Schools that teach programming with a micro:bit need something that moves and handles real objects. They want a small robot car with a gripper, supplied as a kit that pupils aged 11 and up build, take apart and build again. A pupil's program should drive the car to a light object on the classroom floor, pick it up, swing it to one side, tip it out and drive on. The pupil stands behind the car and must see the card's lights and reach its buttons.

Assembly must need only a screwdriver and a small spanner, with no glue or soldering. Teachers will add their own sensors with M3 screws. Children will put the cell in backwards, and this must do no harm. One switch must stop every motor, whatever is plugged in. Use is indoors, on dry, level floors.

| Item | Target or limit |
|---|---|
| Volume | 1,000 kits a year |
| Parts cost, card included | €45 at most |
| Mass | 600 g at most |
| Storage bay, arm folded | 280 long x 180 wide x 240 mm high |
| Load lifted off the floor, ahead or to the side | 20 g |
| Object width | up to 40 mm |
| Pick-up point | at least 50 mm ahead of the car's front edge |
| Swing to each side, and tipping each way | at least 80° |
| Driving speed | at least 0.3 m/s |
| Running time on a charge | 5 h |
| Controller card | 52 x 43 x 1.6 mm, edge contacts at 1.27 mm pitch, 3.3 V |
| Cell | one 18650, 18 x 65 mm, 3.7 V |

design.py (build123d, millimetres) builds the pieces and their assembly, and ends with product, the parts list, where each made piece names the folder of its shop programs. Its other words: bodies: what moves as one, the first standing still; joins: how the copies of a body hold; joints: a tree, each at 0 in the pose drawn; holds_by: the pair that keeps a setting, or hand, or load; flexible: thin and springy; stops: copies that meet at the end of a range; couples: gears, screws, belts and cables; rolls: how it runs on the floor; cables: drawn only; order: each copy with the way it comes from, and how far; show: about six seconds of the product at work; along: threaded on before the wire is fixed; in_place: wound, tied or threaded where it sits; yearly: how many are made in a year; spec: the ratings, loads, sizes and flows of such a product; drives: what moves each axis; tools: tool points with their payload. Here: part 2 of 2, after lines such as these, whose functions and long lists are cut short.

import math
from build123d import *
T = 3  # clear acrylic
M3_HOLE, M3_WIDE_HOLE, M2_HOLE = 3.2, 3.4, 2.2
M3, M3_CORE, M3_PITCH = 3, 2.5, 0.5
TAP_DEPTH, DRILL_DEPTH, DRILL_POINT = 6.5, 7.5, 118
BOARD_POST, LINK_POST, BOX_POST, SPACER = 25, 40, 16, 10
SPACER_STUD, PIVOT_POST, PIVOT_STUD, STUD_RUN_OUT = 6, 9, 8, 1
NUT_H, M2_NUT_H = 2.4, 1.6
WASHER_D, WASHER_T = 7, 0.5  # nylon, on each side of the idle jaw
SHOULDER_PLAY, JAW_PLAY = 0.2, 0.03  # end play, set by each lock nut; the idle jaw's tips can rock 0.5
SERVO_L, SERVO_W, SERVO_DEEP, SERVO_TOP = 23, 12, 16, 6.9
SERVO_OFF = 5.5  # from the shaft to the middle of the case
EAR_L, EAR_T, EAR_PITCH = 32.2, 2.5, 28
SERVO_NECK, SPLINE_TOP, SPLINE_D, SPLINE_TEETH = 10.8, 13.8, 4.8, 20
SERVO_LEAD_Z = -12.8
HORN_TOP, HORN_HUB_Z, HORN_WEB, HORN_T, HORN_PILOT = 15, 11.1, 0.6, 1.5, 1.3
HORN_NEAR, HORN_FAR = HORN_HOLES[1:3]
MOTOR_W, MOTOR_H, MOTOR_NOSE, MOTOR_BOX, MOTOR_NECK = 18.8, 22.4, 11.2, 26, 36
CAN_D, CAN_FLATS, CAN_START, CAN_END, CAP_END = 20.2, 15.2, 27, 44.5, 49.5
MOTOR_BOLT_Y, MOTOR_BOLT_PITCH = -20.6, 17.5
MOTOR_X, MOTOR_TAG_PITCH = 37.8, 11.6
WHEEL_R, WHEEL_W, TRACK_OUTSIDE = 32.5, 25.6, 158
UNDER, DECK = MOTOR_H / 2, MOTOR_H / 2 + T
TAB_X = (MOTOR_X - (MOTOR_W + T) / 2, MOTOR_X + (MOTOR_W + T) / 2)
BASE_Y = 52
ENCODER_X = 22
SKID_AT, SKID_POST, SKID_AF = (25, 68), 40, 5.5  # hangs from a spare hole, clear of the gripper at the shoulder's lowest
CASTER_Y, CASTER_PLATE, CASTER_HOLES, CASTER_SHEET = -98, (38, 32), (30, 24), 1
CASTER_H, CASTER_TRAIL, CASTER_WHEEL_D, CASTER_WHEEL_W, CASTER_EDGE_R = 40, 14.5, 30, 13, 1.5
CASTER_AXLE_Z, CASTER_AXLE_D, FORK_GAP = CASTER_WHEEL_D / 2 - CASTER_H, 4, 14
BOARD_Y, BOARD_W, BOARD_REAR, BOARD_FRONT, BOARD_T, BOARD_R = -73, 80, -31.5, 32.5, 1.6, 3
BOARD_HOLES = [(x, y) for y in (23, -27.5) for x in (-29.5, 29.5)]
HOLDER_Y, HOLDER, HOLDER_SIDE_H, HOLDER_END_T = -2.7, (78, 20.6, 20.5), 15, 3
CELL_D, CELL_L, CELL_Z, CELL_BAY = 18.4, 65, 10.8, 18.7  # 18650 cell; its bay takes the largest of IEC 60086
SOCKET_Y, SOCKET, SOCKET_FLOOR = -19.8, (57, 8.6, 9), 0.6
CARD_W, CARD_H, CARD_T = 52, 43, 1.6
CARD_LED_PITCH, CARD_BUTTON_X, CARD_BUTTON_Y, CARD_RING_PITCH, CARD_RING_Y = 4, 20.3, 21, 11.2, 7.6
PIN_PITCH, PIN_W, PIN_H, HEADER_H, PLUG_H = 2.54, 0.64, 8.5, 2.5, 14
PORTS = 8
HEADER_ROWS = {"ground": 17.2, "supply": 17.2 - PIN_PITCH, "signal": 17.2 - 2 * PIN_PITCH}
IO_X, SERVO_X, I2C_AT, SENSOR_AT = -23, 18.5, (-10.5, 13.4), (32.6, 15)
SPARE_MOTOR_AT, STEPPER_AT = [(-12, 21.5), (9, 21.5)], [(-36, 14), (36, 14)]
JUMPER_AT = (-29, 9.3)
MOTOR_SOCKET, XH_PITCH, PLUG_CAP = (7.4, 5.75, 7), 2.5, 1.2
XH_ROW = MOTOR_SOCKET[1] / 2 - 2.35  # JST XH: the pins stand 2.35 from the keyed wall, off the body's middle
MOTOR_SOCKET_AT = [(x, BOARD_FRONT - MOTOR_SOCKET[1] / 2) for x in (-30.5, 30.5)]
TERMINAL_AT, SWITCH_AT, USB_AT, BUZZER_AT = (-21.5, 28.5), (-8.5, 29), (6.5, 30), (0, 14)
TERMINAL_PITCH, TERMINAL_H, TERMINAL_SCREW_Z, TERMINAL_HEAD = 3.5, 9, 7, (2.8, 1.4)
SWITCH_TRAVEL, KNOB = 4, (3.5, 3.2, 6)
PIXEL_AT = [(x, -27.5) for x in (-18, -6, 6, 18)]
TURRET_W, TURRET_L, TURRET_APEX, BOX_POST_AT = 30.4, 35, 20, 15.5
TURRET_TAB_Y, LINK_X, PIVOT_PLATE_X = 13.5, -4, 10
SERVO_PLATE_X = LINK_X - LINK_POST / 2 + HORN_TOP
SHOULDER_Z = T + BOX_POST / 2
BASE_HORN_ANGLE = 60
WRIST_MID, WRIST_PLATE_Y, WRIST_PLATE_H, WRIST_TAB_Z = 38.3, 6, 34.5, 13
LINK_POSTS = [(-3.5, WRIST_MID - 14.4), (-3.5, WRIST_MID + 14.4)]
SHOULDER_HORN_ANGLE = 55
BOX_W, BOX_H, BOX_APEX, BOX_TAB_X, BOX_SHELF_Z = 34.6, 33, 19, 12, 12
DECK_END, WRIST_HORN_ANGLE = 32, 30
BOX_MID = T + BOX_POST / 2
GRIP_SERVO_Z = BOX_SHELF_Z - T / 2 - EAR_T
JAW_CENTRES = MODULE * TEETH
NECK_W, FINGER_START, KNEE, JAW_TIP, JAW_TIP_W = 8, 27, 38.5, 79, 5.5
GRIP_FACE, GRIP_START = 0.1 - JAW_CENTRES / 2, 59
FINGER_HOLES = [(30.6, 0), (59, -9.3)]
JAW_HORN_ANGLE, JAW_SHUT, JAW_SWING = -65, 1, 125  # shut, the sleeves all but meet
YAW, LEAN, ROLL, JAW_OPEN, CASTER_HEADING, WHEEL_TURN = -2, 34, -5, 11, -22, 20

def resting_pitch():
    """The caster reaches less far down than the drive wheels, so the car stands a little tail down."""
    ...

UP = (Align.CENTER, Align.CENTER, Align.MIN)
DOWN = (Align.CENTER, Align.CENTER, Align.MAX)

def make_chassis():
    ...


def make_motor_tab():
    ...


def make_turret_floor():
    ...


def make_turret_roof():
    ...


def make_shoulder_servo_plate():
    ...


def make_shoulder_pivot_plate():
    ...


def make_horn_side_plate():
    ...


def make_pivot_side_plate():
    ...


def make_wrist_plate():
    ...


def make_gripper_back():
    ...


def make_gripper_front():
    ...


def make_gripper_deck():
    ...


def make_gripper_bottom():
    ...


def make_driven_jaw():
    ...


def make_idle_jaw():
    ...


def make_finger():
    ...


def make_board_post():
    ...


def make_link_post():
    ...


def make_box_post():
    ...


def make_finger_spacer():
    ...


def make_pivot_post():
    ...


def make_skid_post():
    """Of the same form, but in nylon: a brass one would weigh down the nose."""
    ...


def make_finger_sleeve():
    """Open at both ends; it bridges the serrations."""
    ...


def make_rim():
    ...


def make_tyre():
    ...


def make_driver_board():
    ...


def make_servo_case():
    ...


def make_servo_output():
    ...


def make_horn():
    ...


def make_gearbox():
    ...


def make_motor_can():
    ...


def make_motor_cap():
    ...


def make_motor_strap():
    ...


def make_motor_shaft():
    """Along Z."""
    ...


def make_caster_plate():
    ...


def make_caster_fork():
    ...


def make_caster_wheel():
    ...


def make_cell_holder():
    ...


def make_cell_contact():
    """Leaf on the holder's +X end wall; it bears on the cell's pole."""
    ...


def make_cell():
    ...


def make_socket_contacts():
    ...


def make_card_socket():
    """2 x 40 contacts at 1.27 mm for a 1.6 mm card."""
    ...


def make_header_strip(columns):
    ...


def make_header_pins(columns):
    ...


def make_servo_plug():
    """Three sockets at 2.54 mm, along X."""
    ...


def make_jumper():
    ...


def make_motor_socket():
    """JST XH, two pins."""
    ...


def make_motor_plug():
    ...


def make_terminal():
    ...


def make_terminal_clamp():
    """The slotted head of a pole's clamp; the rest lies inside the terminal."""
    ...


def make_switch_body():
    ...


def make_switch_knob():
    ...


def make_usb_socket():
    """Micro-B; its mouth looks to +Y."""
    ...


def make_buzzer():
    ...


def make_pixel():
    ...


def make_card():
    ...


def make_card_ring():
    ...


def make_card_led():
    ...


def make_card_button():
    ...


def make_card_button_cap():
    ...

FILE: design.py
def make_card_battery_socket():
    """JST PH; its mouth looks to +Y."""
    with BuildPart() as socket:
        Box(7.8, 6.5, 5.2, align=UP)
        with Locations((0, 1, 2.6)):
            Box(6, 6, 3.6, mode=Mode.SUBTRACT)
    return socket.part


# ======== Bought: fasteners
def make_screw(d, length, head_d, head_h, pointed=False):
    """Pan head with a cross recess; the head bears on z = 0."""
    tip, run = (0.2, 0.8 * d) if pointed else (0.38 * d, 0.12 * d)
    with BuildPart() as screw:
        with BuildSketch(Plane.XZ):
            with BuildLine():
                Polyline((0.29 * head_d, head_h), (0, head_h), (0, -length), (tip, -length), (d / 2, run - length), (d / 2, 0), (head_d / 2, 0), (head_d / 2, 0.45 * head_h))
                RadiusArc((head_d / 2, 0.45 * head_h), (0.29 * head_d, head_h), -0.4 * head_d)
            make_face()
        revolve(axis=Axis.Z)
        with Locations((0, 0, head_h)), PolarLocations(0, 2, angular_range=180):
            Box(0.52 * head_d, 0.13 * head_d, 0.55 * head_h, align=DOWN, mode=Mode.SUBTRACT)
    return screw.part


def make_nut(d, flats, height, collar=0):
    corner = flats / math.sqrt(3)
    with BuildPart() as nut:
        with BuildSketch():
            RegularPolygon(flats / 2, 6, major_radius=False)
        extrude(amount=height)
        with BuildSketch(Plane.XZ):
            Polygon((0, 0), (flats / 2 - 0.02, 0), (corner + 0.02, 0.14 * height), (corner + 0.02, 0.86 * height), (flats / 2 - 0.02, height), (0, height), align=None)
        revolve(axis=Axis.Z, mode=Mode.INTERSECT)
        if collar:
            with Locations((0, 0, height)):
                Cone(2.6, 2.2, collar, align=UP)
        Hole(d / 2)
    return nut.part


def make_washer():
    with BuildPart() as washer:
        Cylinder(WASHER_D / 2, WASHER_T, align=UP)
        Hole(M3_HOLE / 2)
    return washer.part


def make_cable_tie():
    """Drawn tight round a bundle that runs along Z; the head stands toward +X."""
    with BuildPart() as tie:
        Cylinder(BUNDLE_D / 2 + 0.9, 2.5)
        with Locations((BUNDLE_D / 2 + 2.4, 0, 0)):
            Box(3.8, 4.4, 4.4)
        Hole(BUNDLE_D / 2)
    return tie.part


# ======== Frames
def frame(origin, x_dir, z_dir):
    return Plane(origin, x_dir, z_dir).location


X, Y, Z = Vector(1, 0, 0), Vector(0, 1, 0), Vector(0, 0, 1)
FLIP = Rot(180, 0, 0)
CAR = Pos(0, 0, WHEEL_R) * Rot(resting_pitch(), 0, 0)
MOTORS = [CAR * Pos(side * MOTOR_X, 0, 0) for side in (-1, 1)]
AXLES = [Pos(0, 0, WHEEL_R) * frame((0, 0, 0), -Z, side * X) * Rot(0, 0, WHEEL_TURN) for side in (-1, 1)]
CASTER = CAR * Pos(0, CASTER_Y, UNDER)
FORK = CASTER * Rot(0, 0, CASTER_HEADING)
CASTER_AXLE = FORK * frame((0, CASTER_TRAIL, CASTER_AXLE_Z), Y, X)
BOARD = CAR * Pos(0, BOARD_Y, DECK + BOARD_POST)
BOARD_TOP = BOARD * Pos(0, 0, BOARD_T)
CELL_HOLDER = BOARD_TOP * Pos(0, HOLDER_Y, 0)
CARD = BOARD_TOP * frame((0, SOCKET_Y, SOCKET_FLOOR), X, -Y)
CARD_FACE, CARD_BACK = CARD * Pos(0, 0, CARD_T / 2), CARD * Rot(0, 180, 0) * Pos(0, 0, CARD_T / 2)

BASE_SERVO = CAR * frame((SERVO_OFF, BASE_Y, DECK), -X, Z)
TURRET = CAR * Pos(SERVO_OFF, BASE_Y, DECK + HORN_TOP) * Rot(0, 0, YAW)
SHOULDER_SERVO = TURRET * frame((SERVO_PLATE_X, SERVO_OFF, SHOULDER_Z), -Y, -X)
LINK = TURRET * Pos(LINK_X, SERVO_OFF, SHOULDER_Z) * Rot(LEAN, 0, 0)
WRIST_SERVO = LINK * frame((0, WRIST_PLATE_Y - EAR_T, WRIST_MID + SERVO_OFF), -Z, Y)
GRIPPER = LINK * Pos(0, WRIST_PLATE_Y - EAR_T + HORN_TOP, WRIST_MID + SERVO_OFF) * Rot(0, ROLL, 0)
GRIP_SERVO = GRIPPER * Pos(-SERVO_OFF, BOX_MID, GRIP_SERVO_Z)
SERVOS = [BASE_SERVO, SHOULDER_SERVO, WRIST_SERVO, GRIP_SERVO]

LEFT_PLATE = LINK * frame((-LINK_POST / 2 - T, 0, 0), Y, X)
RIGHT_PLATE = LINK * frame((LINK_POST / 2, 0, 0), Y, X)
PIVOT_PLATE = TURRET * frame((PIVOT_PLATE_X, 0, SHOULDER_Z), Y, X)
BOX_BACK, BOX_FRONT = GRIPPER * frame((0, 0, 0), -X, Y), GRIPPER * frame((0, T + BOX_POST, 0), -X, Y)
PIVOT = GRIPPER * Pos(JAW_CENTRES - SERVO_OFF, BOX_MID, BOX_SHELF_Z + T / 2)
LEFT_JAW = GRIP_SERVO * Pos(0, 0, HORN_TOP) * Rot(0, 0, 90 + JAW_OPEN)
RIGHT_JAW = PIVOT * Pos(0, 0, PIVOT_POST + WASHER_T + T) * Rot(0, 0, 90 - JAW_OPEN) * FLIP
JAWS = [LEFT_JAW, RIGHT_JAW]
# The foot of each finger column, on the underside of the geared plate
COLUMNS = [[LEFT_JAW * Pos(*at) for at in FINGER_HOLES], [RIGHT_JAW * Pos(*at, T) * FLIP for at in FINGER_HOLES]]

# Each horn, with the radius of the two screws that hold its plate
HORNS = {
    "base": (TURRET * Pos(0, 0, -HORN_TOP) * Rot(0, 0, BASE_HORN_ANGLE), HORN_NEAR),
    "shoulder": (LEFT_PLATE * Pos(0, 0, T + HORN_TOP) * Rot(0, 0, SHOULDER_HORN_ANGLE) * FLIP, HORN_FAR),
    "wrist": (BOX_BACK * Pos(0, 0, -HORN_TOP) * Rot(0, 0, WRIST_HORN_ANGLE), HORN_FAR),
    "grip": (LEFT_JAW * Pos(0, 0, -HORN_TOP) * Rot(0, 0, JAW_HORN_ANGLE), HORN_NEAR),
}

# ======== Places of the copies, by what they are for
SIDES = {"left": -1, "right": 1}
CASTER_BOLTS = [CASTER * at for at in GridLocations(*CASTER_HOLES, 2, 2)]
TURRET_POSTS = [TURRET * Pos(0, side * BOX_POST_AT, T) for side in (-1, 1)]
GRIPPER_POSTS = [BOX_BACK * Pos(side * BOX_POST_AT, 0, T) * Rot(0, 0, 30) for side in (-1, 1)]
LINK_POST_PLACES = [LEFT_PLATE * Pos(*at, T) for at in LINK_POSTS]
BOARD_POSTS = [BOARD * Pos(x, y, -BOARD_POST) for x, y in BOARD_HOLES]
SKID = CAR * Pos(*SKID_AT, UNDER - SKID_POST)
MOTOR_BOLTS = {name: [CAR * frame((side * (TAB_X[1] + T / 2), MOTOR_BOLT_Y, z * MOTOR_BOLT_PITCH / 2), Y, side * X) for z in (1, -1)] for name, side in SIDES.items()}
EARS = {name: [servo * Pos(SERVO_OFF + side * EAR_PITCH / 2, 0, 0) for side in (-1, 1)] for name, servo in zip(HORNS, SERVOS)}
# The plate lies under the ears at base and shoulder, and over them at wrist and grip
EAR_TOP = {"base": EAR_T, "shoulder": EAR_T, "wrist": EAR_T + T, "grip": EAR_T + T}
under = lambda places, depth=T: [at * Pos(0, 0, -depth) * FLIP for at in places]
clocked = lambda places: [at * Rot(0, 0, 30) for at in places]
over = lambda places, height: [at * Pos(0, 0, height) for at in places]
on_board = lambda *spots, turn=0: [BOARD_TOP * Pos(*at) * Rot(0, 0, turn) for at in spots]
SERVO_PORTS = [BOARD_TOP * Pos(SERVO_X + (k - (PORTS - 1) / 2) * PIN_PITCH, HEADER_ROWS["supply"], HEADER_H) * Rot(0, 0, 90) for k in range(4)]
ROWS = {row: on_board((IO_X, y), (SERVO_X, y)) for row, y in HEADER_ROWS.items()}
BUTTONS = [CARD_FACE * Pos(side * CARD_BUTTON_X, CARD_BUTTON_Y) for side in (-1, 1)] + [CARD_BACK * Pos(10, CARD_H - 3.2) * Rot(0, 0, 90)]

PLACES = {
    "Motor tab": {name: [CAR * frame((side * x - T / 2, MOTOR_BOLT_Y, 0), Y, X) for x in TAB_X] for name, side in SIDES.items()},
    "Box post": {"turret": TURRET_POSTS, "gripper": GRIPPER_POSTS},
    "Finger": {"left lower": [LEFT_JAW * Pos(0, 0, -SPACER - T)], "left upper": [LEFT_JAW * Pos(0, 0, SPACER + T)],
               "right lower": [RIGHT_JAW * Pos(0, 0, SPACER + T)], "right upper": [RIGHT_JAW * Pos(0, 0, -SPACER - T)]},
    "Finger spacer": {f"{name} {layer}": over(feet, z) for name, feet in zip(SIDES, COLUMNS) for layer, z in (("lower", -SPACER), ("upper", T))},
    # On the geared plate, the lower finger and the upper finger of each jaw
    "Finger sleeve": {"left": [LEFT_JAW * Pos(0, 0, z) for z in (0, -SPACER - T, SPACER + T)],
                      "right": [RIGHT_JAW * Pos(0, 0, z) for z in (0, SPACER + T, -SPACER - T)]},
    "Board screw": {"board": over(BOARD_POSTS, BOARD_POST + BOARD_T), "skid": under([SKID], 0)},  # the skid's is its foot
    "Screw M3x8": {
        "caster": under(CASTER_BOLTS, CASTER_SHEET), "board": under(BOARD_POSTS),
        "floor": under(TURRET_POSTS), "roof": over(TURRET_POSTS, BOX_POST + T),
        "link left": under(LINK_POST_PLACES), "link right": over(LINK_POST_PLACES, LINK_POST + T),
        "back": under(GRIPPER_POSTS), "front": over(GRIPPER_POSTS, BOX_POST + T), "pivot": under([PIVOT]),
        "left": under(COLUMNS[0], SPACER + T), "right": under(COLUMNS[1], SPACER + T), "skid": over([SKID], SKID_POST + T)},
    "Screw M3x14": {"shoulder": [PIVOT_PLATE * Pos(SERVO_OFF, 0, 0) * FLIP]},
    "Screw M3x30": MOTOR_BOLTS,
    "Nut M3": {
        "caster": over(CASTER_BOLTS, T), "shoulder": [PIVOT_PLATE * Pos(SERVO_OFF, 0, T)],
        "left": over(COLUMNS[0], SPACER + 2 * T), "right": over(COLUMNS[1], SPACER + 2 * T)},
    "Lock nut M3": {
        "shoulder": over([RIGHT_PLATE], T + SHOULDER_PLAY), "jaw": over([PIVOT], PIVOT_POST + T + 2 * WASHER_T + JAW_PLAY),
        **{f"{name} motor": clocked(under(bolts, MOTOR_W + 2 * T)) for name, bolts in MOTOR_BOLTS.items()}},
    "Washer M3": {"lower": over([PIVOT], PIVOT_POST), "upper": over([PIVOT], PIVOT_POST + WASHER_T + T + JAW_PLAY)},
    "Screw M2x8": {name: over(ears, EAR_TOP[name]) for name, ears in EARS.items()},
    "Nut M2": {name: clocked(under(ears, EAR_T + T - EAR_TOP[name])) for name, ears in EARS.items()},
    "Horn screw": {name: [horn * Pos(side * r, 0, HORN_TOP + T) for side in (-1, 1)] for name, (horn, r) in HORNS.items()},
    "Spline screw": {name: over([horn], SPLINE_TOP + HORN_WEB) for name, (horn, r) in HORNS.items()},
}


def places(piece):
    return [at for group in PLACES[piece].values() for at in group]


def copies(piece, *uses):
    """The names of the copies of a piece that serve these uses."""
    listed = [use for use, group in PLACES[piece].items() for _ in group]
    return [f"{piece}-{k}" for k, use in enumerate(listed, 1) if use in uses]


def numbered(piece, count):
    return [f"{piece}-{k}" for k in range(1, count + 1)]


def point(place, *local):
    return [round(v, 3) for v in (place * Pos(*local)).position]


def way(place, direction):
    return [round(v, 6) for v in (place * Pos(direction)).position - place.position]


# ======== Leads
# The servos are ordered with leads 350 long. From way point to way point the shoulder, wrist and grip leads take 250, 216 and 270 as drawn,
# and 301, 290 and 344 at the worst ends of base, shoulder and wrist. What is left over lies in the loops, which are drawn without it
WIRE_D, WIRE_PITCH = 1.2, 1.25
BUNDLE_D = 6.4
# The ties only gather the leads and float with them: the first hangs on the wrist servo's lead, and so rides with the link
TIES = {"arm": ("link", LINK * Pos(-8, -22.5, 24.5) * Rot(140, 0, 0)),
        "deck": ("chassis", CAR * Pos(2, -12, 30) * Rot(35, 25, 0)),
        "board": ("chassis", CAR * Pos(6, -37.5, 66) * Rot(95, 15, 0))}


def lead(colours, route, first_pitch, last_pitch):
    """Wires side by side along a route of (body, frame, point, across) or (body, frame, point, across, direction).
    They part at each end to the pitch of the terminals."""
    spots = [Vector(point(stop[1], *stop[2])) for stop in route]
    ways = [Vector(way(stop[1], stop[4])).normalized() if len(stop) > 4 else
            ((spots[k] - spots[k - 1]).normalized() + (spots[k + 1] - spots[k]).normalized()).normalized() for k, stop in enumerate(route)]
    pitches = [first_pitch, *[WIRE_PITCH] * (len(route) - 2), last_pitch]
    across = [pitch * w.cross(Vector(way(stop[1], stop[3])).cross(w)).normalized() for pitch, stop, w in zip(pitches, route, ways)]
    return [{"d": WIRE_D, "finish": f"{colour} plastic",
             "through": [[stop[0], [round(v, 2) for v in spot + a * (n - (len(colours) - 1) / 2)], [round(v, 3) for v in w]]
                         for stop, spot, a, w in zip(route, spots, across, ways)]} for n, colour in enumerate(colours)]


on = lambda body, place, across, *spots: [(body, place, spot, across) for spot in spots]
on_car = lambda across, *spots: on("chassis", CAR, across, *spots)
tied = lambda name, spot, across: [(*TIES[name], spot, across, Z)]


def servo_lead(body, servo, port, route):
    """Signal, supply and ground; the route ends in the tie over the board, from where they arch to the header's rows in that order."""
    start = (body, servo, (SERVO_OFF - SERVO_L / 2, 0, SERVO_LEAD_Z), Y, -X)
    arch = [*tied("board", ((port - 1.5) * WIRE_PITCH, 0, 0), -Y), ("chassis", SERVO_PORTS[port], (5, 0, PLUG_H + 5.5 + 1.5 * port), X - Z)]
    end = ("chassis", SERVO_PORTS[port], (0, 0, PLUG_H), X, -Z)
    return lead(("#e8781e", "#c42a1c", "#5a2a1a"), [start, *route, *arch, end], WIRE_PITCH, PIN_PITCH)


def motor_lead(side, route):
    """From the two tags on the motor's cap, up through the chassis, round the board's front post, to the plug."""
    start = ("chassis", CAR, (side * (MOTOR_X - CAN_FLATS / 2), -CAN_END - 2, 0), Z, -side * X)
    rise = [("chassis", CAR, (side * 17, -35, 0), Z, Y), ("chassis", CAR, (side * 19, -18, 0), Z, Y), ("chassis", CAR, (side * ENCODER_X, -6, UNDER + T / 2), side * X, Z)]
    end = ("chassis", BOARD_TOP, Vector(*MOTOR_SOCKET_AT[side > 0], MOTOR_SOCKET[2] + PLUG_CAP) + XH_ROW * Y, X, -Z)
    return lead(("#c41e1e", "black"), [start, *rise, *route, end], MOTOR_TAG_PITCH, XH_PITCH)


LEADS = [
    *servo_lead("chassis", BASE_SERVO, 0, [
        *on_car(Z, (19, 46, 2), (13, 30, 5)), ("chassis", CAR, (0, 2, UNDER + T / 2), Z, (0, -1, 0.8)), *tied("deck", (WIRE_PITCH, 0, 0), Y),
        *on_car(X + Y, (6, -9, 47)), *on_car(X, (6, -8, 63)), *on_car(X - Z, (4, -23, 72))]),
    # It hugs the roof's front edge, within 19.5 of the shoulder axis; the link's post and wrist plate pass at 21.4 and more
    *servo_lead("turret", SHOULDER_SERVO, 1, [
        ("turret", TURRET, (7.5, 21.5, 19.2), X, Z), ("turret", TURRET, (7.5, 17.5, 23.2), X, -Y), ("link", LINK, (-5, -13.5, 26), X, (-0.5, -0.8, 0.6)),
        *tied("arm", (0, -WIRE_PITCH, 0), X), ("link", LINK, (-12, -33, 11), X, -Y - Z), *on_car(X + Z, (-39, 10, 22)), *on_car(Z, (-34, -1, 20), (-13, -5, 20)),
        *tied("deck", (0, 0, 0), Y), *on_car(X + Y, (6, -12, 46)), *on_car(X, (5, -19, 61))]),
    *servo_lead("link", WRIST_SERVO, 2, [
        *on("link", LINK, -X, (0.5, -14, 54.5), (2, -19, 49)), *on("link", LINK, Y, (1, -17.5, 37)),
        *tied("arm", (0, WIRE_PITCH, 0), X), ("link", LINK, (-12, -35.5, 12), X, -Y - Z), *on_car(X + Z, (-37, 9, 18)), *on_car(Z, (-31, -2, 17), (-13, -8, 19)),
        *tied("deck", (-WIRE_PITCH, 0, 0), Y), *on_car(X + Y, (8, -18, 44)), *on_car(X, (7, -27, 59))]),
    # A loose turn round the wrist servo's neck winds up and opens as the wrist rolls
    *servo_lead("gripper", GRIP_SERVO, 3, [
        *on("gripper", GRIPPER, Y, (-19, 9, -6)), *on("gripper", GRIPPER, -Z, (-21.5, 0, -6)), *on("gripper", GRIPPER, -Y, (-14, -5.5, 4), (-2, -5.5, 13), (10, -5.5, 6)),
        *on("link", LINK, -Y, (8, 13, 34)), *on("link", LINK, X, (-8, 10.5, 21), (-10, 5, 18.8), (-10, -3.5, 19.8), (-10, -14, 27)),
        *tied("arm", (0, 0, 0), X), ("link", LINK, (-6, -36, 12), X, -Y - Z), *on_car(X, (8, 0, 23), (15, -10, 42), (11, -21, 60))]),
    *motor_lead(-1, on_car(Z, (-26, -17, 22), (-33, -36, 20), (-36, -50, 18), (-29, -57.5, 18.5), (-22, -50, 23)) + on_car(X, (-22, -36, 36), (-23.5, -33, 47), (-26.5, -37, 53.3))),
    *motor_lead(1, on_car(Z, (18, -17, 24), (24, -36, 27), (35, -47, 25), (32, -55.5, 20), (25, -52, 18), (27, -45, 19), (37, -46, 27)) + on_car(-X, (44, -50, 43), (39.5, -46.5, 57))),
]

if __name__ == "__main__":
    tab, finger, sleeve, rim, tyre = make_motor_tab(), make_finger(), make_finger_sleeve(), make_rim(), make_tyre()
    board_post, link_post, box_post, spacer = make_board_post(), make_link_post(), make_box_post(), make_finger_spacer()
    servo, output, horn = make_servo_case(), make_servo_output(), make_horn()
    gearbox, can, cap, strap, shaft = make_gearbox(), make_motor_can(), make_motor_cap(), make_motor_strap(), make_motor_shaft()
    strip, pins = ({n: make(n) for n in (2, 4, 5, PORTS)} for make in (make_header_strip, make_header_pins))
    contact, servo_plug, motor_socket, motor_plug = make_cell_contact(), make_servo_plug(), make_motor_socket(), make_motor_plug()
    pixel, usb, ring, led, button, button_cap = make_pixel(), make_usb_socket(), make_card_ring(), make_card_led(), make_card_button(), make_card_button_cap()
    m3 = {length: make_screw(M3, length, 5.6, 2.4) for length in (8, 14, 30)}
    m2, horn_screw, spline_screw = make_screw(2, 8, 4, 1.6), make_screw(2, 6, 3.8, 1.66, True), make_screw(2, 5, 3.8, 1.66, True)
    board_screw, washer, clamp, tie = make_screw(M3, 6, 5.8, 1.3), make_washer(), make_terminal_clamp(), make_cable_tie()
    nut, lock_nut, m2_nut = make_nut(M3, 5.5, NUT_H), make_nut(M3, 5.5, NUT_H, 1.6), make_nut(2, 4, M2_NUT_H)
    assembly = Compound(children=[
        CAR * Pos(0, 0, UNDER) * make_chassis(),  # Chassis-1
        *[at * tab for at in places("Motor tab")],  # Motor tab
        *[at * gearbox for at in MOTORS],  # Gearbox
        *[at * can for at in MOTORS],  # Motor can
        *[at * cap for at in MOTORS],  # Motor cap
        *[at * strap for at in MOTORS],  # Motor strap
        *[at * Pos(0, 0, MOTOR_X) * shaft for at in AXLES],  # Motor shaft
        *[at * Pos(0, 0, TRACK_OUTSIDE / 2) * rim for at in AXLES],  # Rim
        *[at * Pos(0, 0, TRACK_OUTSIDE / 2) * tyre for at in AXLES],  # Tyre
        CASTER * make_caster_plate(),  # Caster plate-1
        FORK * make_caster_fork(),  # Caster fork-1
        CASTER_AXLE * make_caster_wheel(),  # Caster wheel-1
        *[at * board_post for at in BOARD_POSTS],  # Board post
        SKID * make_skid_post(),  # Skid post-1
        BOARD * make_driver_board(),  # Driver board-1
        CELL_HOLDER * make_cell_holder(),  # Cell holder-1
        *[CELL_HOLDER * Rot(0, 0, turn) * contact for turn in (0, 180)],  # Cell contact
        CELL_HOLDER * frame((-CELL_L / 2, 0, CELL_Z), Y, X) * make_cell(),  # Cell-1
        BOARD_TOP * Pos(0, SOCKET_Y) * make_card_socket(),  # Card socket-1
        BOARD_TOP * Pos(0, SOCKET_Y) * make_socket_contacts(),  # Socket contacts-1
        *[at * strip[PORTS] for at in ROWS["ground"]],  # Ground header
        *[at * strip[PORTS] for at in ROWS["supply"]],  # Supply header
        *[at * strip[PORTS] for at in ROWS["signal"]],  # Signal header
        *[at * pins[PORTS] for row in ROWS.values() for at in row],  # Header pins 8
        *[at * strip[5] for at in on_board(*STEPPER_AT, turn=90)],  # Stepper header
        *[at * pins[5] for at in on_board(*STEPPER_AT, turn=90)],  # Header pins 5
        *[at * strip[4] for at in on_board(*SPARE_MOTOR_AT)],  # Motor header
        *[at * strip[4] for at in on_board(I2C_AT, turn=90)],  # I2C header
        *[at * strip[4] for at in on_board(SENSOR_AT, turn=90)],  # Sensor header
        *[at * pins[4] for at in on_board(*SPARE_MOTOR_AT) + on_board(I2C_AT, SENSOR_AT, turn=90)],  # Header pins 4
        BOARD_TOP * Pos(*JUMPER_AT) * strip[2],  # Buzzer header-1
        BOARD_TOP * Pos(*JUMPER_AT) * pins[2],  # Header pins 2-1
        BOARD_TOP * Pos(*JUMPER_AT, HEADER_H) * make_jumper(),  # Jumper-1
        *[at * servo_plug for at in SERVO_PORTS],  # Servo plug
        *[at * motor_socket for at in on_board(*MOTOR_SOCKET_AT)],  # Motor socket
        *[at * motor_plug for at in on_board(*MOTOR_SOCKET_AT)],  # Motor plug
        BOARD_TOP * Pos(*TERMINAL_AT) * make_terminal(),  # Terminal-1
        *[BOARD_TOP * Pos(*TERMINAL_AT, TERMINAL_SCREW_Z) * at * clamp for at in GridLocations(TERMINAL_PITCH, 0, 2, 1)],  # Terminal clamp
        BOARD_TOP * Pos(*SWITCH_AT) * make_switch_body(),  # Power switch-1
        BOARD_TOP * Pos(*SWITCH_AT) * make_switch_knob(),  # Switch knob-1
        BOARD_TOP * Pos(*USB_AT) * usb,  # USB socket-1
        BOARD_TOP * Pos(*BUZZER_AT) * make_buzzer(),  # Buzzer-1
        *[at * pixel for at in on_board(*PIXEL_AT)],  # Colour LED
        CARD * make_card(),  # Controller card-1
        *[CARD * Pos(0, CARD_RING_Y) * at * ring for at in GridLocations(CARD_RING_PITCH, 0, 5, 1)],  # Card ring
        *[CARD_FACE * Pos(0, CARD_BUTTON_Y) * at * led for at in GridLocations(CARD_LED_PITCH, CARD_LED_PITCH, 5, 5)],  # Card LED
        *[at * button for at in BUTTONS],  # Card button
        *[at * button_cap for at in BUTTONS],  # Card button cap
        CARD_BACK * Pos(0, CARD_H - 1.8) * usb,  # Card USB socket-1
        CARD_BACK * Pos(19.5, CARD_H - 3.3) * make_card_battery_socket(),  # Card battery socket-1
        *[at * servo for at in SERVOS],  # Servo
        *[at * output for at, r in HORNS.values()],  # Servo output
        *[at * horn for at, r in HORNS.values()],  # Horn
        TURRET * make_turret_floor(),  # Turret floor-1
        TURRET * Pos(0, 0, T + BOX_POST) * make_turret_roof(),  # Turret roof-1
        TURRET * frame((SERVO_PLATE_X, 0, SHOULDER_Z), Y, X) * make_shoulder_servo_plate(),  # Shoulder servo plate-1
        PIVOT_PLATE * make_shoulder_pivot_plate(),  # Shoulder pivot plate-1
        *[at * box_post for at in places("Box post")],  # Box post
        LEFT_PLATE * make_horn_side_plate(),  # Horn side plate-1
        RIGHT_PLATE * make_pivot_side_plate(),  # Pivot side plate-1
        LINK * frame((0, WRIST_PLATE_Y, WRIST_MID), -Z, Y) * make_wrist_plate(),  # Wrist plate-1
        *[at * link_post for at in LINK_POST_PLACES],  # Link post
        BOX_BACK * make_gripper_back(),  # Gripper back-1
        BOX_FRONT * make_gripper_front(),  # Gripper front-1
        GRIPPER * Pos(0, BOX_MID, BOX_SHELF_Z - T / 2) * make_gripper_deck(),  # Gripper deck-1
        GRIPPER * Pos(0, BOX_MID, -BOX_SHELF_Z - T / 2) * make_gripper_bottom(),  # Gripper bottom-1
        PIVOT * make_pivot_post(),  # Pivot post-1
        LEFT_JAW * make_driven_jaw(),  # Driven jaw-1
        RIGHT_JAW * make_idle_jaw(),  # Idle jaw-1
        *[at * sleeve for at in places("Finger sleeve")],  # Finger sleeve
        *[at * finger for at in places("Finger")],  # Finger
        *[at * spacer for at in places("Finger spacer")],  # Finger spacer
        *[at * tie for body, at in TIES.values()],  # Cable tie
        *[at * board_screw for at in places("Board screw")],  # Board screw
        *[at * m3[8] for at in places("Screw M3x8")],  # Screw M3x8
        *[at * m3[14] for at in places("Screw M3x14")],  # Screw M3x14
        *[at * m3[30] for at in places("Screw M3x30")],  # Screw M3x30
        *[at * nut for at in places("Nut M3")],  # Nut M3
        *[at * lock_nut for at in places("Lock nut M3")],  # Lock nut M3
        *[at * washer for at in places("Washer M3")],  # Washer M3
        *[at * m2 for at in places("Screw M2x8")],  # Screw M2x8
        *[at * m2_nut for at in places("Nut M2")],  # Nut M2
        *[at * horn_screw for at in places("Horn screw")],  # Horn screw
        *[at * spline_screw for at in places("Spline screw")],  # Spline screw
    ])

# ======== Product
ACRYLIC = ["Chassis", "Motor tab", "Turret floor", "Turret roof", "Shoulder servo plate", "Shoulder pivot plate", "Horn side plate", "Pivot side plate",
           "Wrist plate", "Gripper back", "Gripper front", "Gripper deck", "Gripper bottom", "Driven jaw", "Idle jaw", "Finger"]
YELLOW, BLUE, STEEL = "#f2c40f plastic", "#1530b8 plastic", "zinc steel"
HOLDER_SOLD_AS = "18650 cell holder for boards, nickel-plated bronze contacts, 10 A"
made = lambda name, material, finish, **more: {name: {"folder": name.lower().replace(" ", "_"), "material": material, "finish": finish, **more}}
unit = lambda sold_as, parts: {name: {"bought": sold_as, "material": material, "finish": finish, "grams": grams} for name, (material, finish, grams) in parts.items()}
tapped = lambda start, end: {"male": False, "d": M3, "pitch": M3_PITCH, "from": [0, 0, start], "to": [0, 0, end]}
stud = lambda top, length: {"male": True, "d": M3, "pitch": M3_PITCH, "from": [0, 0, top], "to": [0, 0, top - length]}
standoff = lambda size, *threads: {"bought": f"hexagon standoff M3 x {size}", "material": "brass C360", "finish": "brass", "threads": [tapped(0, TAP_DEPTH), *threads]}
post = lambda length: standoff(f"{length}, female-female", tapped(length, length - TAP_DEPTH))
stud_post = lambda length, more: standoff(f"{length} + {more}, male-female", stud(length + more, more - STUD_RUN_OUT))
step = lambda names, place, direction, travel: {"put": [names] if isinstance(names, str) else names, "from": way(place, direction), "travel": travel}
servo_unit = lambda k: [f"Servo-{k}", f"Servo output-{k}"]
motor_unit = lambda k: [f"{part}-{k}" for part in ("Gearbox", "Motor can", "Motor cap", "Motor strap", "Motor shaft")]
on_horn = lambda name, k: [f"Servo output-{k}", f"Horn-{k}", *copies("Horn screw", name), *copies("Spline screw", name)]
ear_bolts = lambda name: copies("Screw M2x8", name) + copies("Nut M2", name)
fingers = lambda side: [*copies("Finger", f"{side} lower", f"{side} upper"), *copies("Finger spacer", f"{side} lower", f"{side} upper"),
                        *copies("Screw M3x8", side), *copies("Nut M3", side), *copies("Finger sleeve", side)]

CARD_UNIT = ["Controller card-1", *numbered("Card ring", 5), *numbered("Card LED", 25), *numbered("Card button", 3), *numbered("Card button cap", 3),
             "Card USB socket-1", "Card battery socket-1"]
HEADERS = [*zip(numbered("Ground header", 2) + numbered("Supply header", 2) + numbered("Signal header", 2), numbered("Header pins 8", 6)),
           *zip(numbered("Stepper header", 2), numbered("Header pins 5", 2)), *zip(numbered("Motor header", 2) + ["I2C header-1", "Sensor header-1"], numbered("Header pins 4", 4)),
           ("Buzzer header-1", "Header pins 2-1")]
SOLDERED = [*numbered("Motor socket", 2), "USB socket-1", "Buzzer-1", *numbered("Colour LED", 4)]
SOLDERED_UNITS = [["Card socket-1", "Socket contacts-1"], ["Terminal-1", *numbered("Terminal clamp", 2)], ["Power switch-1", "Switch knob-1"],
                  ["Cell holder-1", *numbered("Cell contact", 2)]]


def bolt_servo(name, servo):
    return [step(copies("Screw M2x8", name), servo, Z, 10), step(copies("Nut M2", name), servo, -Z, 5)]


def fit_horn(name, k):
    """The horn is screwed to its plate before it goes on the spline."""
    return [step(f"Horn-{k}", HORNS[name][0], -Z, 8), step(copies("Horn screw", name), HORNS[name][0], Z, 10)]


def stack_jaw(side):
    return [step(copies("Finger spacer", f"{side} lower"), GRIPPER, -Z, 10), step(copies("Finger spacer", f"{side} upper"), GRIPPER, Z, 10),
            step(copies("Finger", f"{side} lower"), GRIPPER, -Z, 10), step(copies("Screw M3x8", side), GRIPPER, -Z, 10),
            step(copies("Finger", f"{side} upper"), GRIPPER, Z, 10), step(copies("Nut M3", side), GRIPPER, Z, 10),
            step(copies("Finger sleeve", side), JAWS[side == "right"], X, 20)]


def mount_motor(name, k):
    side = SIDES[name]
    return [step(copies("Motor tab", name), CAR, Z, 32), step(motor_unit(k), CAR, -Z, 30),
            *[step(nut, CAR, up * Z, 10) for nut, up in zip(copies("Lock nut M3", f"{name} motor"), (1, -1))],
            step(copies("Screw M3x30", name), CAR, side * X, 32)]


SERVO_DRIVE = {"rated": 0.09, "peak": 0.18, "speed": 600}  # at 5 V; rated at half of stall
WHEEL_DRIVE = {"rated": 0.025, "peak": 0.05, "speed": 720}  # 48:1 on one cell; rated at half of stall

product = {
    "name": "Micro:bit robot car with a four-servo gripper arm",
    "yearly": 1000,
    "pieces": {
        **{name: piece for plate in ACRYLIC for name, piece in made(plate, "acrylic", "clear").items()},
        **made("Driver board", "FR4", "black plastic"),
        "Board post": post(BOARD_POST), "Link post": post(LINK_POST), "Box post": post(BOX_POST),
        "Finger spacer": stud_post(SPACER, SPACER_STUD), "Pivot post": stud_post(PIVOT_POST, PIVOT_STUD),
        "Skid post": {**post(SKID_POST), "bought": f"nylon hexagon standoff M3 x {SKID_POST}, female-female", "material": "PA6", "finish": "white plastic"},
        **unit("rubber tube, bore 5, wall 1.5, 16 long", {"Finger sleeve": ("rubber NR", "black rubber", 0.5)}),
        **unit("wheel 65 x 26 for TT gear motors", {"Rim": ("ABS", YELLOW, 12), "Tyre": ("rubber NR", "black rubber", 20.5)}),
        **unit("TT gear motor 48:1, 3 to 6 V, 0.9 A stalled at 6 V, leads soldered on", {
            "Gearbox": ("ABS", "#f0d428 plastic", 10), "Motor can": ("steel DC01", STEEL, 15), "Motor cap": ("PA6", "black plastic", 2),
            "Motor strap": ("PVC", "clear", 0.6), "Motor shaft": ("acetal (POM)", "white plastic", 1.6)}),
        **unit("SG90 micro servo 4.8 to 6 V, 0.18 N m, 0.65 A stalled, lead 350 mm", {"Servo": ("PC", BLUE, 8.5), "Servo output": ("acetal (POM)", "white plastic", 0.4)}),
        **unit("SG90 double-arm horn, 20 teeth", {"Horn": ("PA6", "white plastic", 0.3)}),
        **unit("swivel castor 30 mm, plate 38 x 32", {
            "Caster plate": ("steel DC01", STEEL, 13), "Caster fork": ("steel DC01", STEEL, 15), "Caster wheel": ("PP", "white plastic", 6)}),
        **unit("BBC micro:bit controller card 3.3 V", {
            "Controller card": ("FR4", "black plastic", 7), "Card ring": ("copper", "gold", 0.05), "Card LED": ("PC", "#e8e4d0 plastic", 0.01),
            "Card button": ("stainless steel 304", "stainless steel 304", 0.2), "Card button cap": ("PA6", "black plastic", 0.05),
            "Card USB socket": ("stainless steel 304", "stainless steel 304", 0.3), "Card battery socket": ("PA6", "#efe9d6 plastic", 0.3)}),
        "Cell": {"bought": "CELL 18650", "finish": "#1448e0 plastic", "grams": 46},
        **unit(HOLDER_SOLD_AS, {"Cell holder": ("PA6", "black plastic", 7)}),
        "Cell contact": {"bought": HOLDER_SOLD_AS, "material": "phosphor bronze", "finish": "nickel", "grams": 0.5, "flexible": True},
        **unit("card edge socket 2 x 40, 1.27 mm", {"Card socket": ("PBT-GF30", "black plastic", 4.2), "Socket contacts": ("phosphor bronze", "gold", 0.8)}),
        **unit("pin header 1 x 8, 2.54 mm, 3 A", {
            "Ground header": ("PBT-GF30", "black plastic", 0.15), "Supply header": ("PBT-GF30", "red plastic", 0.15),
            "Signal header": ("PBT-GF30", "yellow plastic", 0.15), "Header pins 8": ("brass C260", "gold", 0.3)}),
        **unit("pin header 1 x 5, 2.54 mm, 3 A", {"Stepper header": ("PBT-GF30", "black plastic", 0.1), "Header pins 5": ("brass C260", "gold", 0.2)}),
        **unit("pin header 1 x 4, 2.54 mm, 3 A", {
            "Motor header": ("PBT-GF30", "blue plastic", 0.08), "I2C header": ("PBT-GF30", "red plastic", 0.08),
            "Sensor header": ("PBT-GF30", "blue plastic", 0.08), "Header pins 4": ("brass C260", "gold", 0.15)}),
        **unit("pin header 1 x 2, 2.54 mm, 3 A", {"Buzzer header": ("PBT-GF30", "black plastic", 0.04), "Header pins 2": ("brass C260", "gold", 0.08)}),
        **unit("jumper 2.54 mm", {"Jumper": ("PBT-GF30", "yellow plastic", 0.1)}),
        **unit("servo lead plug, 3 poles, 2.54 mm, 3 A", {"Servo plug": ("PA6", "black plastic", 0.4)}),
        **unit("JST XH socket B2B-XH-A, 3 A", {"Motor socket": ("PA6", "white plastic", 0.3)}),
        **unit("JST XH plug XHP-2, 3 A", {"Motor plug": ("PA6", "white plastic", 0.3)}),
        **unit("screw terminal, 2 poles, 3.5 mm, 10 A", {"Terminal": ("PA6", "#35b04a plastic", 1), "Terminal clamp": ("steel DC01", STEEL, 0.06)}),
        **unit("slide switch SPDT 6 A", {"Power switch": ("steel DC01", STEEL, 1.3), "Switch knob": ("PA6", "black plastic", 0.1)}),
        **unit("USB Micro-B socket", {"USB socket": ("stainless steel 304", "stainless steel 304", 0.3)}),
        **unit("magnetic buzzer 8.5 mm, 3.6 V", {"Buzzer": ("PBT-GF30", "black plastic", 0.6)}),
        **unit("WS2812B-V5 colour LED 5 V", {"Colour LED": ("PA6", "white plastic", 0.1)}),
        **unit("releasable cable tie 2.5 x 100", {"Cable tie": ("PA6", "white plastic", 0.2)}),
        **{f"Screw M3x{length}": {"bought": f"ISO7045 M3x{length}"} for length in (8, 14, 30)},
        "Board screw": {"bought": "low pan head screw M3x6, cross recess", "material": "brass C260", "finish": "brass", "grams": 0.6, "threads": [stud(0, 6)]},
        "Screw M2x8": {"bought": "ISO7045 M2x8"}, "Horn screw": {"bought": "TAPPING 2x6"}, "Spline screw": {"bought": "TAPPING 2x5"},
        "Nut M3": {"bought": "ISO4032 M3"}, "Lock nut M3": {"bought": "ISO10511 M3"}, "Nut M2": {"bought": "ISO4032 M2"},
        "Washer M3": {"bought": "NYLON M3"},
    },
    "bodies": {
        "chassis": ["Chassis-1"],
        "left wheel": ["Motor shaft-1", "Rim-1", "Tyre-1"],
        "right wheel": ["Motor shaft-2", "Rim-2", "Tyre-2"],
        "caster fork": ["Caster fork-1"],
        "caster wheel": ["Caster wheel-1"],
        "switch knob": ["Switch knob-1"],
        "turret": [*on_horn("base", 1), "Turret floor-1", "Turret roof-1", "Shoulder servo plate-1", "Shoulder pivot plate-1", "Servo-2", *ear_bolts("shoulder"),
                   *copies("Box post", "turret"), *copies("Screw M3x8", "floor", "roof"), "Screw M3x14-1", *copies("Nut M3", "shoulder"), *copies("Lock nut M3", "shoulder")],
        "link": [*on_horn("shoulder", 2), "Horn side plate-1", "Pivot side plate-1", "Wrist plate-1", "Servo-3", *ear_bolts("wrist"),
                 *numbered("Link post", 2), *copies("Screw M3x8", "link left", "link right"), "Cable tie-1"],
        "gripper": [*on_horn("wrist", 3), "Gripper back-1", "Gripper front-1", "Gripper deck-1", "Gripper bottom-1", "Servo-4", *ear_bolts("grip"),
                    *copies("Box post", "gripper"), "Pivot post-1", *copies("Screw M3x8", "back", "front", "pivot"), *copies("Lock nut M3", "jaw"), *numbered("Washer M3", 2)],
        "driven jaw": [*on_horn("grip", 4), "Driven jaw-1", *fingers("left")],
        "idle jaw": ["Idle jaw-1", *fingers("right")],
    },
    "joins": [
        *[[f"Rim-{k}", f"Motor shaft-{k}", "press"] for k in (1, 2)],
        *[[f"Tyre-{k}", f"Rim-{k}", "press"] for k in (1, 2)],  # it comes stretched onto its seats
        *[[sleeve, plate, "press"] for sleeve, plate in zip(numbered("Finger sleeve", 6), ("Driven jaw-1", "Finger-1", "Finger-2", "Idle jaw-1", "Finger-3", "Finger-4"))],
        *[[part, "Driver board-1", "solder"] for part in (*SOLDERED, *[parts[0] for parts in SOLDERED_UNITS], *[pins for strip, pins in HEADERS])],
        *[[part, "Controller card-1", "solder"] for part in (*numbered("Card LED", 25), *numbered("Card button", 3), "Card USB socket-1", "Card battery socket-1")],
        *[[pins, strip, "press"] for strip, pins in HEADERS],
        ["Cell-1", "Cell holder-1", "snap"],
        # Card, jumper and plugs are held by their sprung contacts and pull out by hand; a servo's plug spans all three rows
        ["Controller card-1", "Card socket-1", "press"], ["Jumper-1", "Header pins 2-1", "press"],
        *[[plug, "Header pins 8-4", "press"] for plug in numbered("Servo plug", 4)],
        *[[f"Motor plug-{k}", f"Motor socket-{k}", "press"] for k in (1, 2)],
    ],
    "joints": [
        {"name": "left wheel", "type": "hinge", "on": "chassis", "moves": "left wheel", "at": point(MOTORS[0], 0, 0, 0), "axis": [-1, 0, 0]},
        {"name": "right wheel", "type": "hinge", "on": "chassis", "moves": "right wheel", "at": point(MOTORS[1], 0, 0, 0), "axis": [-1, 0, 0]},
        {"name": "caster swivel", "type": "hinge", "on": "chassis", "moves": "caster fork", "at": point(CASTER, 0, 0, -6), "axis": way(CASTER, Z)},
        {"name": "caster wheel", "type": "hinge", "on": "caster fork", "moves": "caster wheel", "at": point(CASTER_AXLE, 0, 0, 0), "axis": way(CASTER_AXLE, -Z)},
        {"name": "base", "type": "hinge", "on": "chassis", "moves": "turret", "at": point(BASE_SERVO, 0, 0, SERVO_TOP), "axis": way(BASE_SERVO, Z),
         "range": [-90 - YAW, 90 - YAW]},
        # The servo turns 180 degrees; the roof's rear screw behind and the chassis in front leave this much of it.
        # On level ground the jaws touch down at 66 degrees forward; the rest serves over a table's edge
        {"name": "shoulder", "type": "hinge", "on": "turret", "moves": "link", "at": point(LINK, 0, 0, 0), "axis": way(LINK, X), "range": [-100 - LEAN, 38 - LEAN]},
        {"name": "wrist", "type": "hinge", "on": "link", "moves": "gripper", "at": point(WRIST_SERVO, 0, 0, SERVO_TOP), "axis": way(WRIST_SERVO, Z),
         "range": [-90 - ROLL, 90 - ROLL]},
        # From shut until the lower finger nears the link; gripping uses the first 55 degrees
        {"name": "grip", "type": "hinge", "on": "gripper", "moves": "driven jaw", "at": point(GRIP_SERVO, 0, 0, SERVO_TOP), "axis": way(GRIP_SERVO, Z),
         "range": [JAW_SHUT - JAW_OPEN, JAW_SWING - JAW_OPEN]},
        {"name": "idle jaw", "type": "hinge", "on": "gripper", "moves": "idle jaw", "at": point(RIGHT_JAW, 0, 0, T / 2), "axis": way(GRIP_SERVO, Z)},
        {"name": "power switch", "type": "slide", "on": "chassis", "moves": "switch knob", "at": point(BOARD_TOP, SWITCH_AT[0] + SWITCH_TRAVEL / 2, SWITCH_AT[1], 4),
         "axis": [-1, 0, 0], "range": [0, SWITCH_TRAVEL], "holds_by": ["Switch knob-1", "Power switch-1"]},
    ],
    "stops": [{"joint": "power switch", "at": end, "between": ["Switch knob-1", "Power switch-1"]} for end in (0, SWITCH_TRAVEL)],
    "couples": [{"follows": "idle jaw", "drive": "grip", "ratio": -1, "between": ["Idle jaw-1", "Driven jaw-1"]}],
    "drives": [
        {"joint": "left wheel", "by": ["Gearbox-1", "Motor shaft-1"], **WHEEL_DRIVE},
        {"joint": "right wheel", "by": ["Gearbox-2", "Motor shaft-2"], **WHEEL_DRIVE},
        *[{"joint": name, "by": servo_unit(k), **SERVO_DRIVE} for k, name in enumerate(HORNS, 1)],
    ],
    # 20 g is what the shoulder holds at full reach. With the arm low and straight ahead the car leans on its skid from 8 g on,
    # and would tip over it at about 260 g.
    # It travels with the link leaning back as drawn, and the card's program ramps the wheels at 1 m/s2 (with 20 g the tail lifts at 1.5).
    # With the arm lowered it creeps up empty, at 0.3 m/s2 (the tail lifts at 0.45), and stands still to lift
    "tools": [{"on": "Driven jaw-1", "at": point(GRIPPER, JAW_CENTRES / 2 - SERVO_OFF, BOX_MID + (GRIP_START + JAW_TIP) / 2, GRIP_SERVO_Z + HORN_TOP + T / 2), "payload_kg": 0.02}],
    "rolls": {"along": [0, 1, 0], "wheels": [["left wheel", "Tyre-1"], ["right wheel", "Tyre-2"], ["caster wheel", "Caster wheel-1"]]},
    # Rails, all on the driver board:
    #   VBAT, 3.7 V, 6 A: the 18650 cell in a 10 A holder, through a 6 A fuse, a transistor that blocks a reversed cell, its protection and the 6 A slide switch.
    #     With all six drives stalled it gives 5.3 A, and 5.8 A from a cell run down to 3.2 V
    #   5 V, 3 A: a step-up from VBAT; four servos (0.65 A each, stalled) and the colour LEDs
    #   3.3 V, 0.6 A: a regulator from 5 V; the controller card, the PWM chip and the bridges' wake pins.
    #     A 1 A diode ahead of the regulator keeps the card's own USB from feeding the servos
    #   Charging, 5 V, 0.4 A: from USB, or from the screw terminal through a 0.75 A resettable fuse and a suppressor. Both reach only the charger,
    #     on the cell's side of the switch, so the switch cuts every drive whatever is plugged in
    # Drives:
    #   base, shoulder, wrist, grip: ports S1 to S4, PWM channels 8 to 11, a three-wire lead each; each servo holds its own driver and potentiometer
    #   left and right wheel (0.63 A stalled on a full cell): channel A of bridges U2 and U3 (DRV8833: 2.7 to 10.8 V, 1.5 A, 2 A peak),
    #     a red and black pair each to an XH socket
    # The charger has a thermistor under the cell; all other sensors are on the controller card, which talks to the board through its edge socket.
    # There is no brake or fan; the slide switch is the stop
    "cables": LEADS,
    "order": [
        {"put": ["Chassis-1"]},
        step(["Caster plate-1", "Caster fork-1", "Caster wheel-1"], CAR, -Z, 20),
        *[{"put": [screw], "path": [way(CAR, -8.3 * Z), way(CAR, side * 25 * X)]} for screw, side in zip(copies("Screw M3x8", "caster"), (-1, -1, 1, 1))],
        step(copies("Nut M3", "caster"), CAR, Z, 10),
        step(numbered("Board post", 4), CAR, Z, 10), step(copies("Screw M3x8", "board"), CAR, -Z, 10),
        step("Skid post-1", CAR, -Z, 10), step(copies("Screw M3x8", "skid"), CAR, Z, 10), step(copies("Board screw", "skid"), CAR, -Z, 10),
        *mount_motor("left", 1), *mount_motor("right", 2),
        step(servo_unit(1), CAR, Z, 25), *bolt_servo("base", BASE_SERVO),
        {"group": "turret floor", "steps": [{"put": ["Turret floor-1"]}, *fit_horn("base", 1),
                                            step(copies("Box post", "turret"), TURRET, Z, 10), step(copies("Screw M3x8", "floor"), TURRET, -Z, 10)]},
        step("@turret floor", TURRET, Z, 15), step(copies("Spline screw", "base"), TURRET, Z, 25),
        {"group": "shoulder servo", "steps": [{"put": ["Shoulder servo plate-1"]}, step(servo_unit(2), SHOULDER_SERVO, Z, 25), *bolt_servo("shoulder", SHOULDER_SERVO)]},
        step("@shoulder servo", TURRET, Z, 25),
        {"group": "shoulder pivot", "steps": [{"put": ["Shoulder pivot plate-1"]}, step("Screw M3x14-1", TURRET, -X, 16), step(copies("Nut M3", "shoulder"), TURRET, X, 14),
                                              step("Pivot side plate-1", LINK, X, 15), step(copies("Lock nut M3", "shoulder"), LINK, X, 10)]},
        step("@shoulder pivot", TURRET, Z, 25),
        step("Turret roof-1", TURRET, Z, 10), step(copies("Screw M3x8", "roof"), TURRET, Z, 10),
        step(numbered("Link post", 2), LINK, -X, 45), step(copies("Screw M3x8", "link right"), LINK, X, 10),
        {"group": "wrist servo", "steps": [{"put": ["Wrist plate-1"]}, step(servo_unit(3), WRIST_SERVO, -Z, 20), *bolt_servo("wrist", WRIST_SERVO)]},
        {"group": "left side", "steps": [{"put": ["Horn side plate-1"]}, *fit_horn("shoulder", 2)]},
        # One hand keeps the wrist plate in the right side, and so steers both; the other starts the left side on the spline, and then on the short tabs
        step("@wrist servo", LINK, -X, 50), step("@left side", LINK, -X, 15),
        step(copies("Screw M3x8", "link left"), LINK, -X, 10), step(copies("Spline screw", "shoulder"), LINK, -X, 12),
        {"group": "gripper back", "steps": [{"put": ["Gripper back-1"]}, *fit_horn("wrist", 3),
                                            step(copies("Box post", "gripper"), GRIPPER, Y, 10), step(copies("Screw M3x8", "back"), GRIPPER, -Y, 10)]},
        step("@gripper back", GRIPPER, Y, 15), step(copies("Spline screw", "wrist"), GRIPPER, Y, 25),
        {"group": "gripper deck", "steps": [{"put": ["Gripper deck-1"]}, step(servo_unit(4), GRIP_SERVO, -Z, 20), *bolt_servo("grip", GRIP_SERVO),
                                            step("Pivot post-1", GRIPPER, Z, 10), step(copies("Screw M3x8", "pivot"), GRIPPER, -Z, 10)]},
        step("@gripper deck", GRIPPER, Y, 25), step("Gripper bottom-1", GRIPPER, Y, 25),
        step("Gripper front-1", GRIPPER, Y, 10), step(copies("Screw M3x8", "front"), GRIPPER, Y, 10), step(copies("Washer M3", "lower"), GRIPPER, Z, 10),
        {"group": "driven jaw", "steps": [{"put": ["Driven jaw-1"]}, *fit_horn("grip", 4), *stack_jaw("left")]},
        step("@driven jaw", GRIPPER, Z, 20), step(copies("Spline screw", "grip"), GRIPPER, Z, 12),
        {"group": "idle jaw", "steps": [{"put": ["Idle jaw-1"]}, *stack_jaw("right")]},
        step("@idle jaw", GRIPPER, Z, 20), step(copies("Washer M3", "upper"), GRIPPER, Z, 10), step(copies("Lock nut M3", "jaw"), GRIPPER, Z, 10),
        {"group": "board", "steps": [{"put": ["Driver board-1"]}, step(SOLDERED, BOARD, Z, 15), *[step(list(header), BOARD, Z, 15) for header in HEADERS],
                                     *[step(parts, BOARD, Z, 15) for parts in SOLDERED_UNITS], step("Jumper-1", BOARD, Z, 12)]},
        step("@board", BOARD, Z, 15), step(numbered("Board screw", 4), BOARD, Z, 25),
        *[step(plug, BOARD, Z, 20) for plug in numbered("Servo plug", 4)], step(numbered("Motor plug", 2), BOARD, Z, 12),
        {"put": numbered("Cable tie", 3), "in_place": "tied"},
        *[step([f"Rim-{k}", f"Tyre-{k}"], axle, Z, 20) for k, axle in enumerate(AXLES, 1)],
        step("Cell-1", BOARD, Z, 25), step(CARD_UNIT, BOARD, Z, 25),
    ],
    "show": [
        {"move": {"roll": -90, "caster swivel": -CASTER_HEADING, "base": 60, "grip": 30}, "seconds": 1.2},
        {"move": {"shoulder": -94}, "seconds": 0.9},
        {"move": {"grip": -7}, "seconds": 0.5},
        {"move": {"shoulder": -5}, "seconds": 0.7},
        {"move": {"base": -65}, "seconds": 1},
        {"move": {"shoulder": -30, "wrist": 85}, "seconds": 0.7},
        {"move": {"grip": 35}, "seconds": 0.4},
        {"move": {"roll": 0, "caster swivel": 0, "base": 0, "shoulder": 0, "wrist": 0, "grip": 0}, "seconds": 1.2},
    ],
    "spec": {"grams": 505, "volts": 3.7, "run_hours": 5,
             "work": [{"drive": "grip", "by": "motor", "out": "idle jaw", "travel": JAW_SWING - JAW_SHUT, "newtons": 60, "rated": 1000 * SERVO_DRIVE["peak"]}]},
}
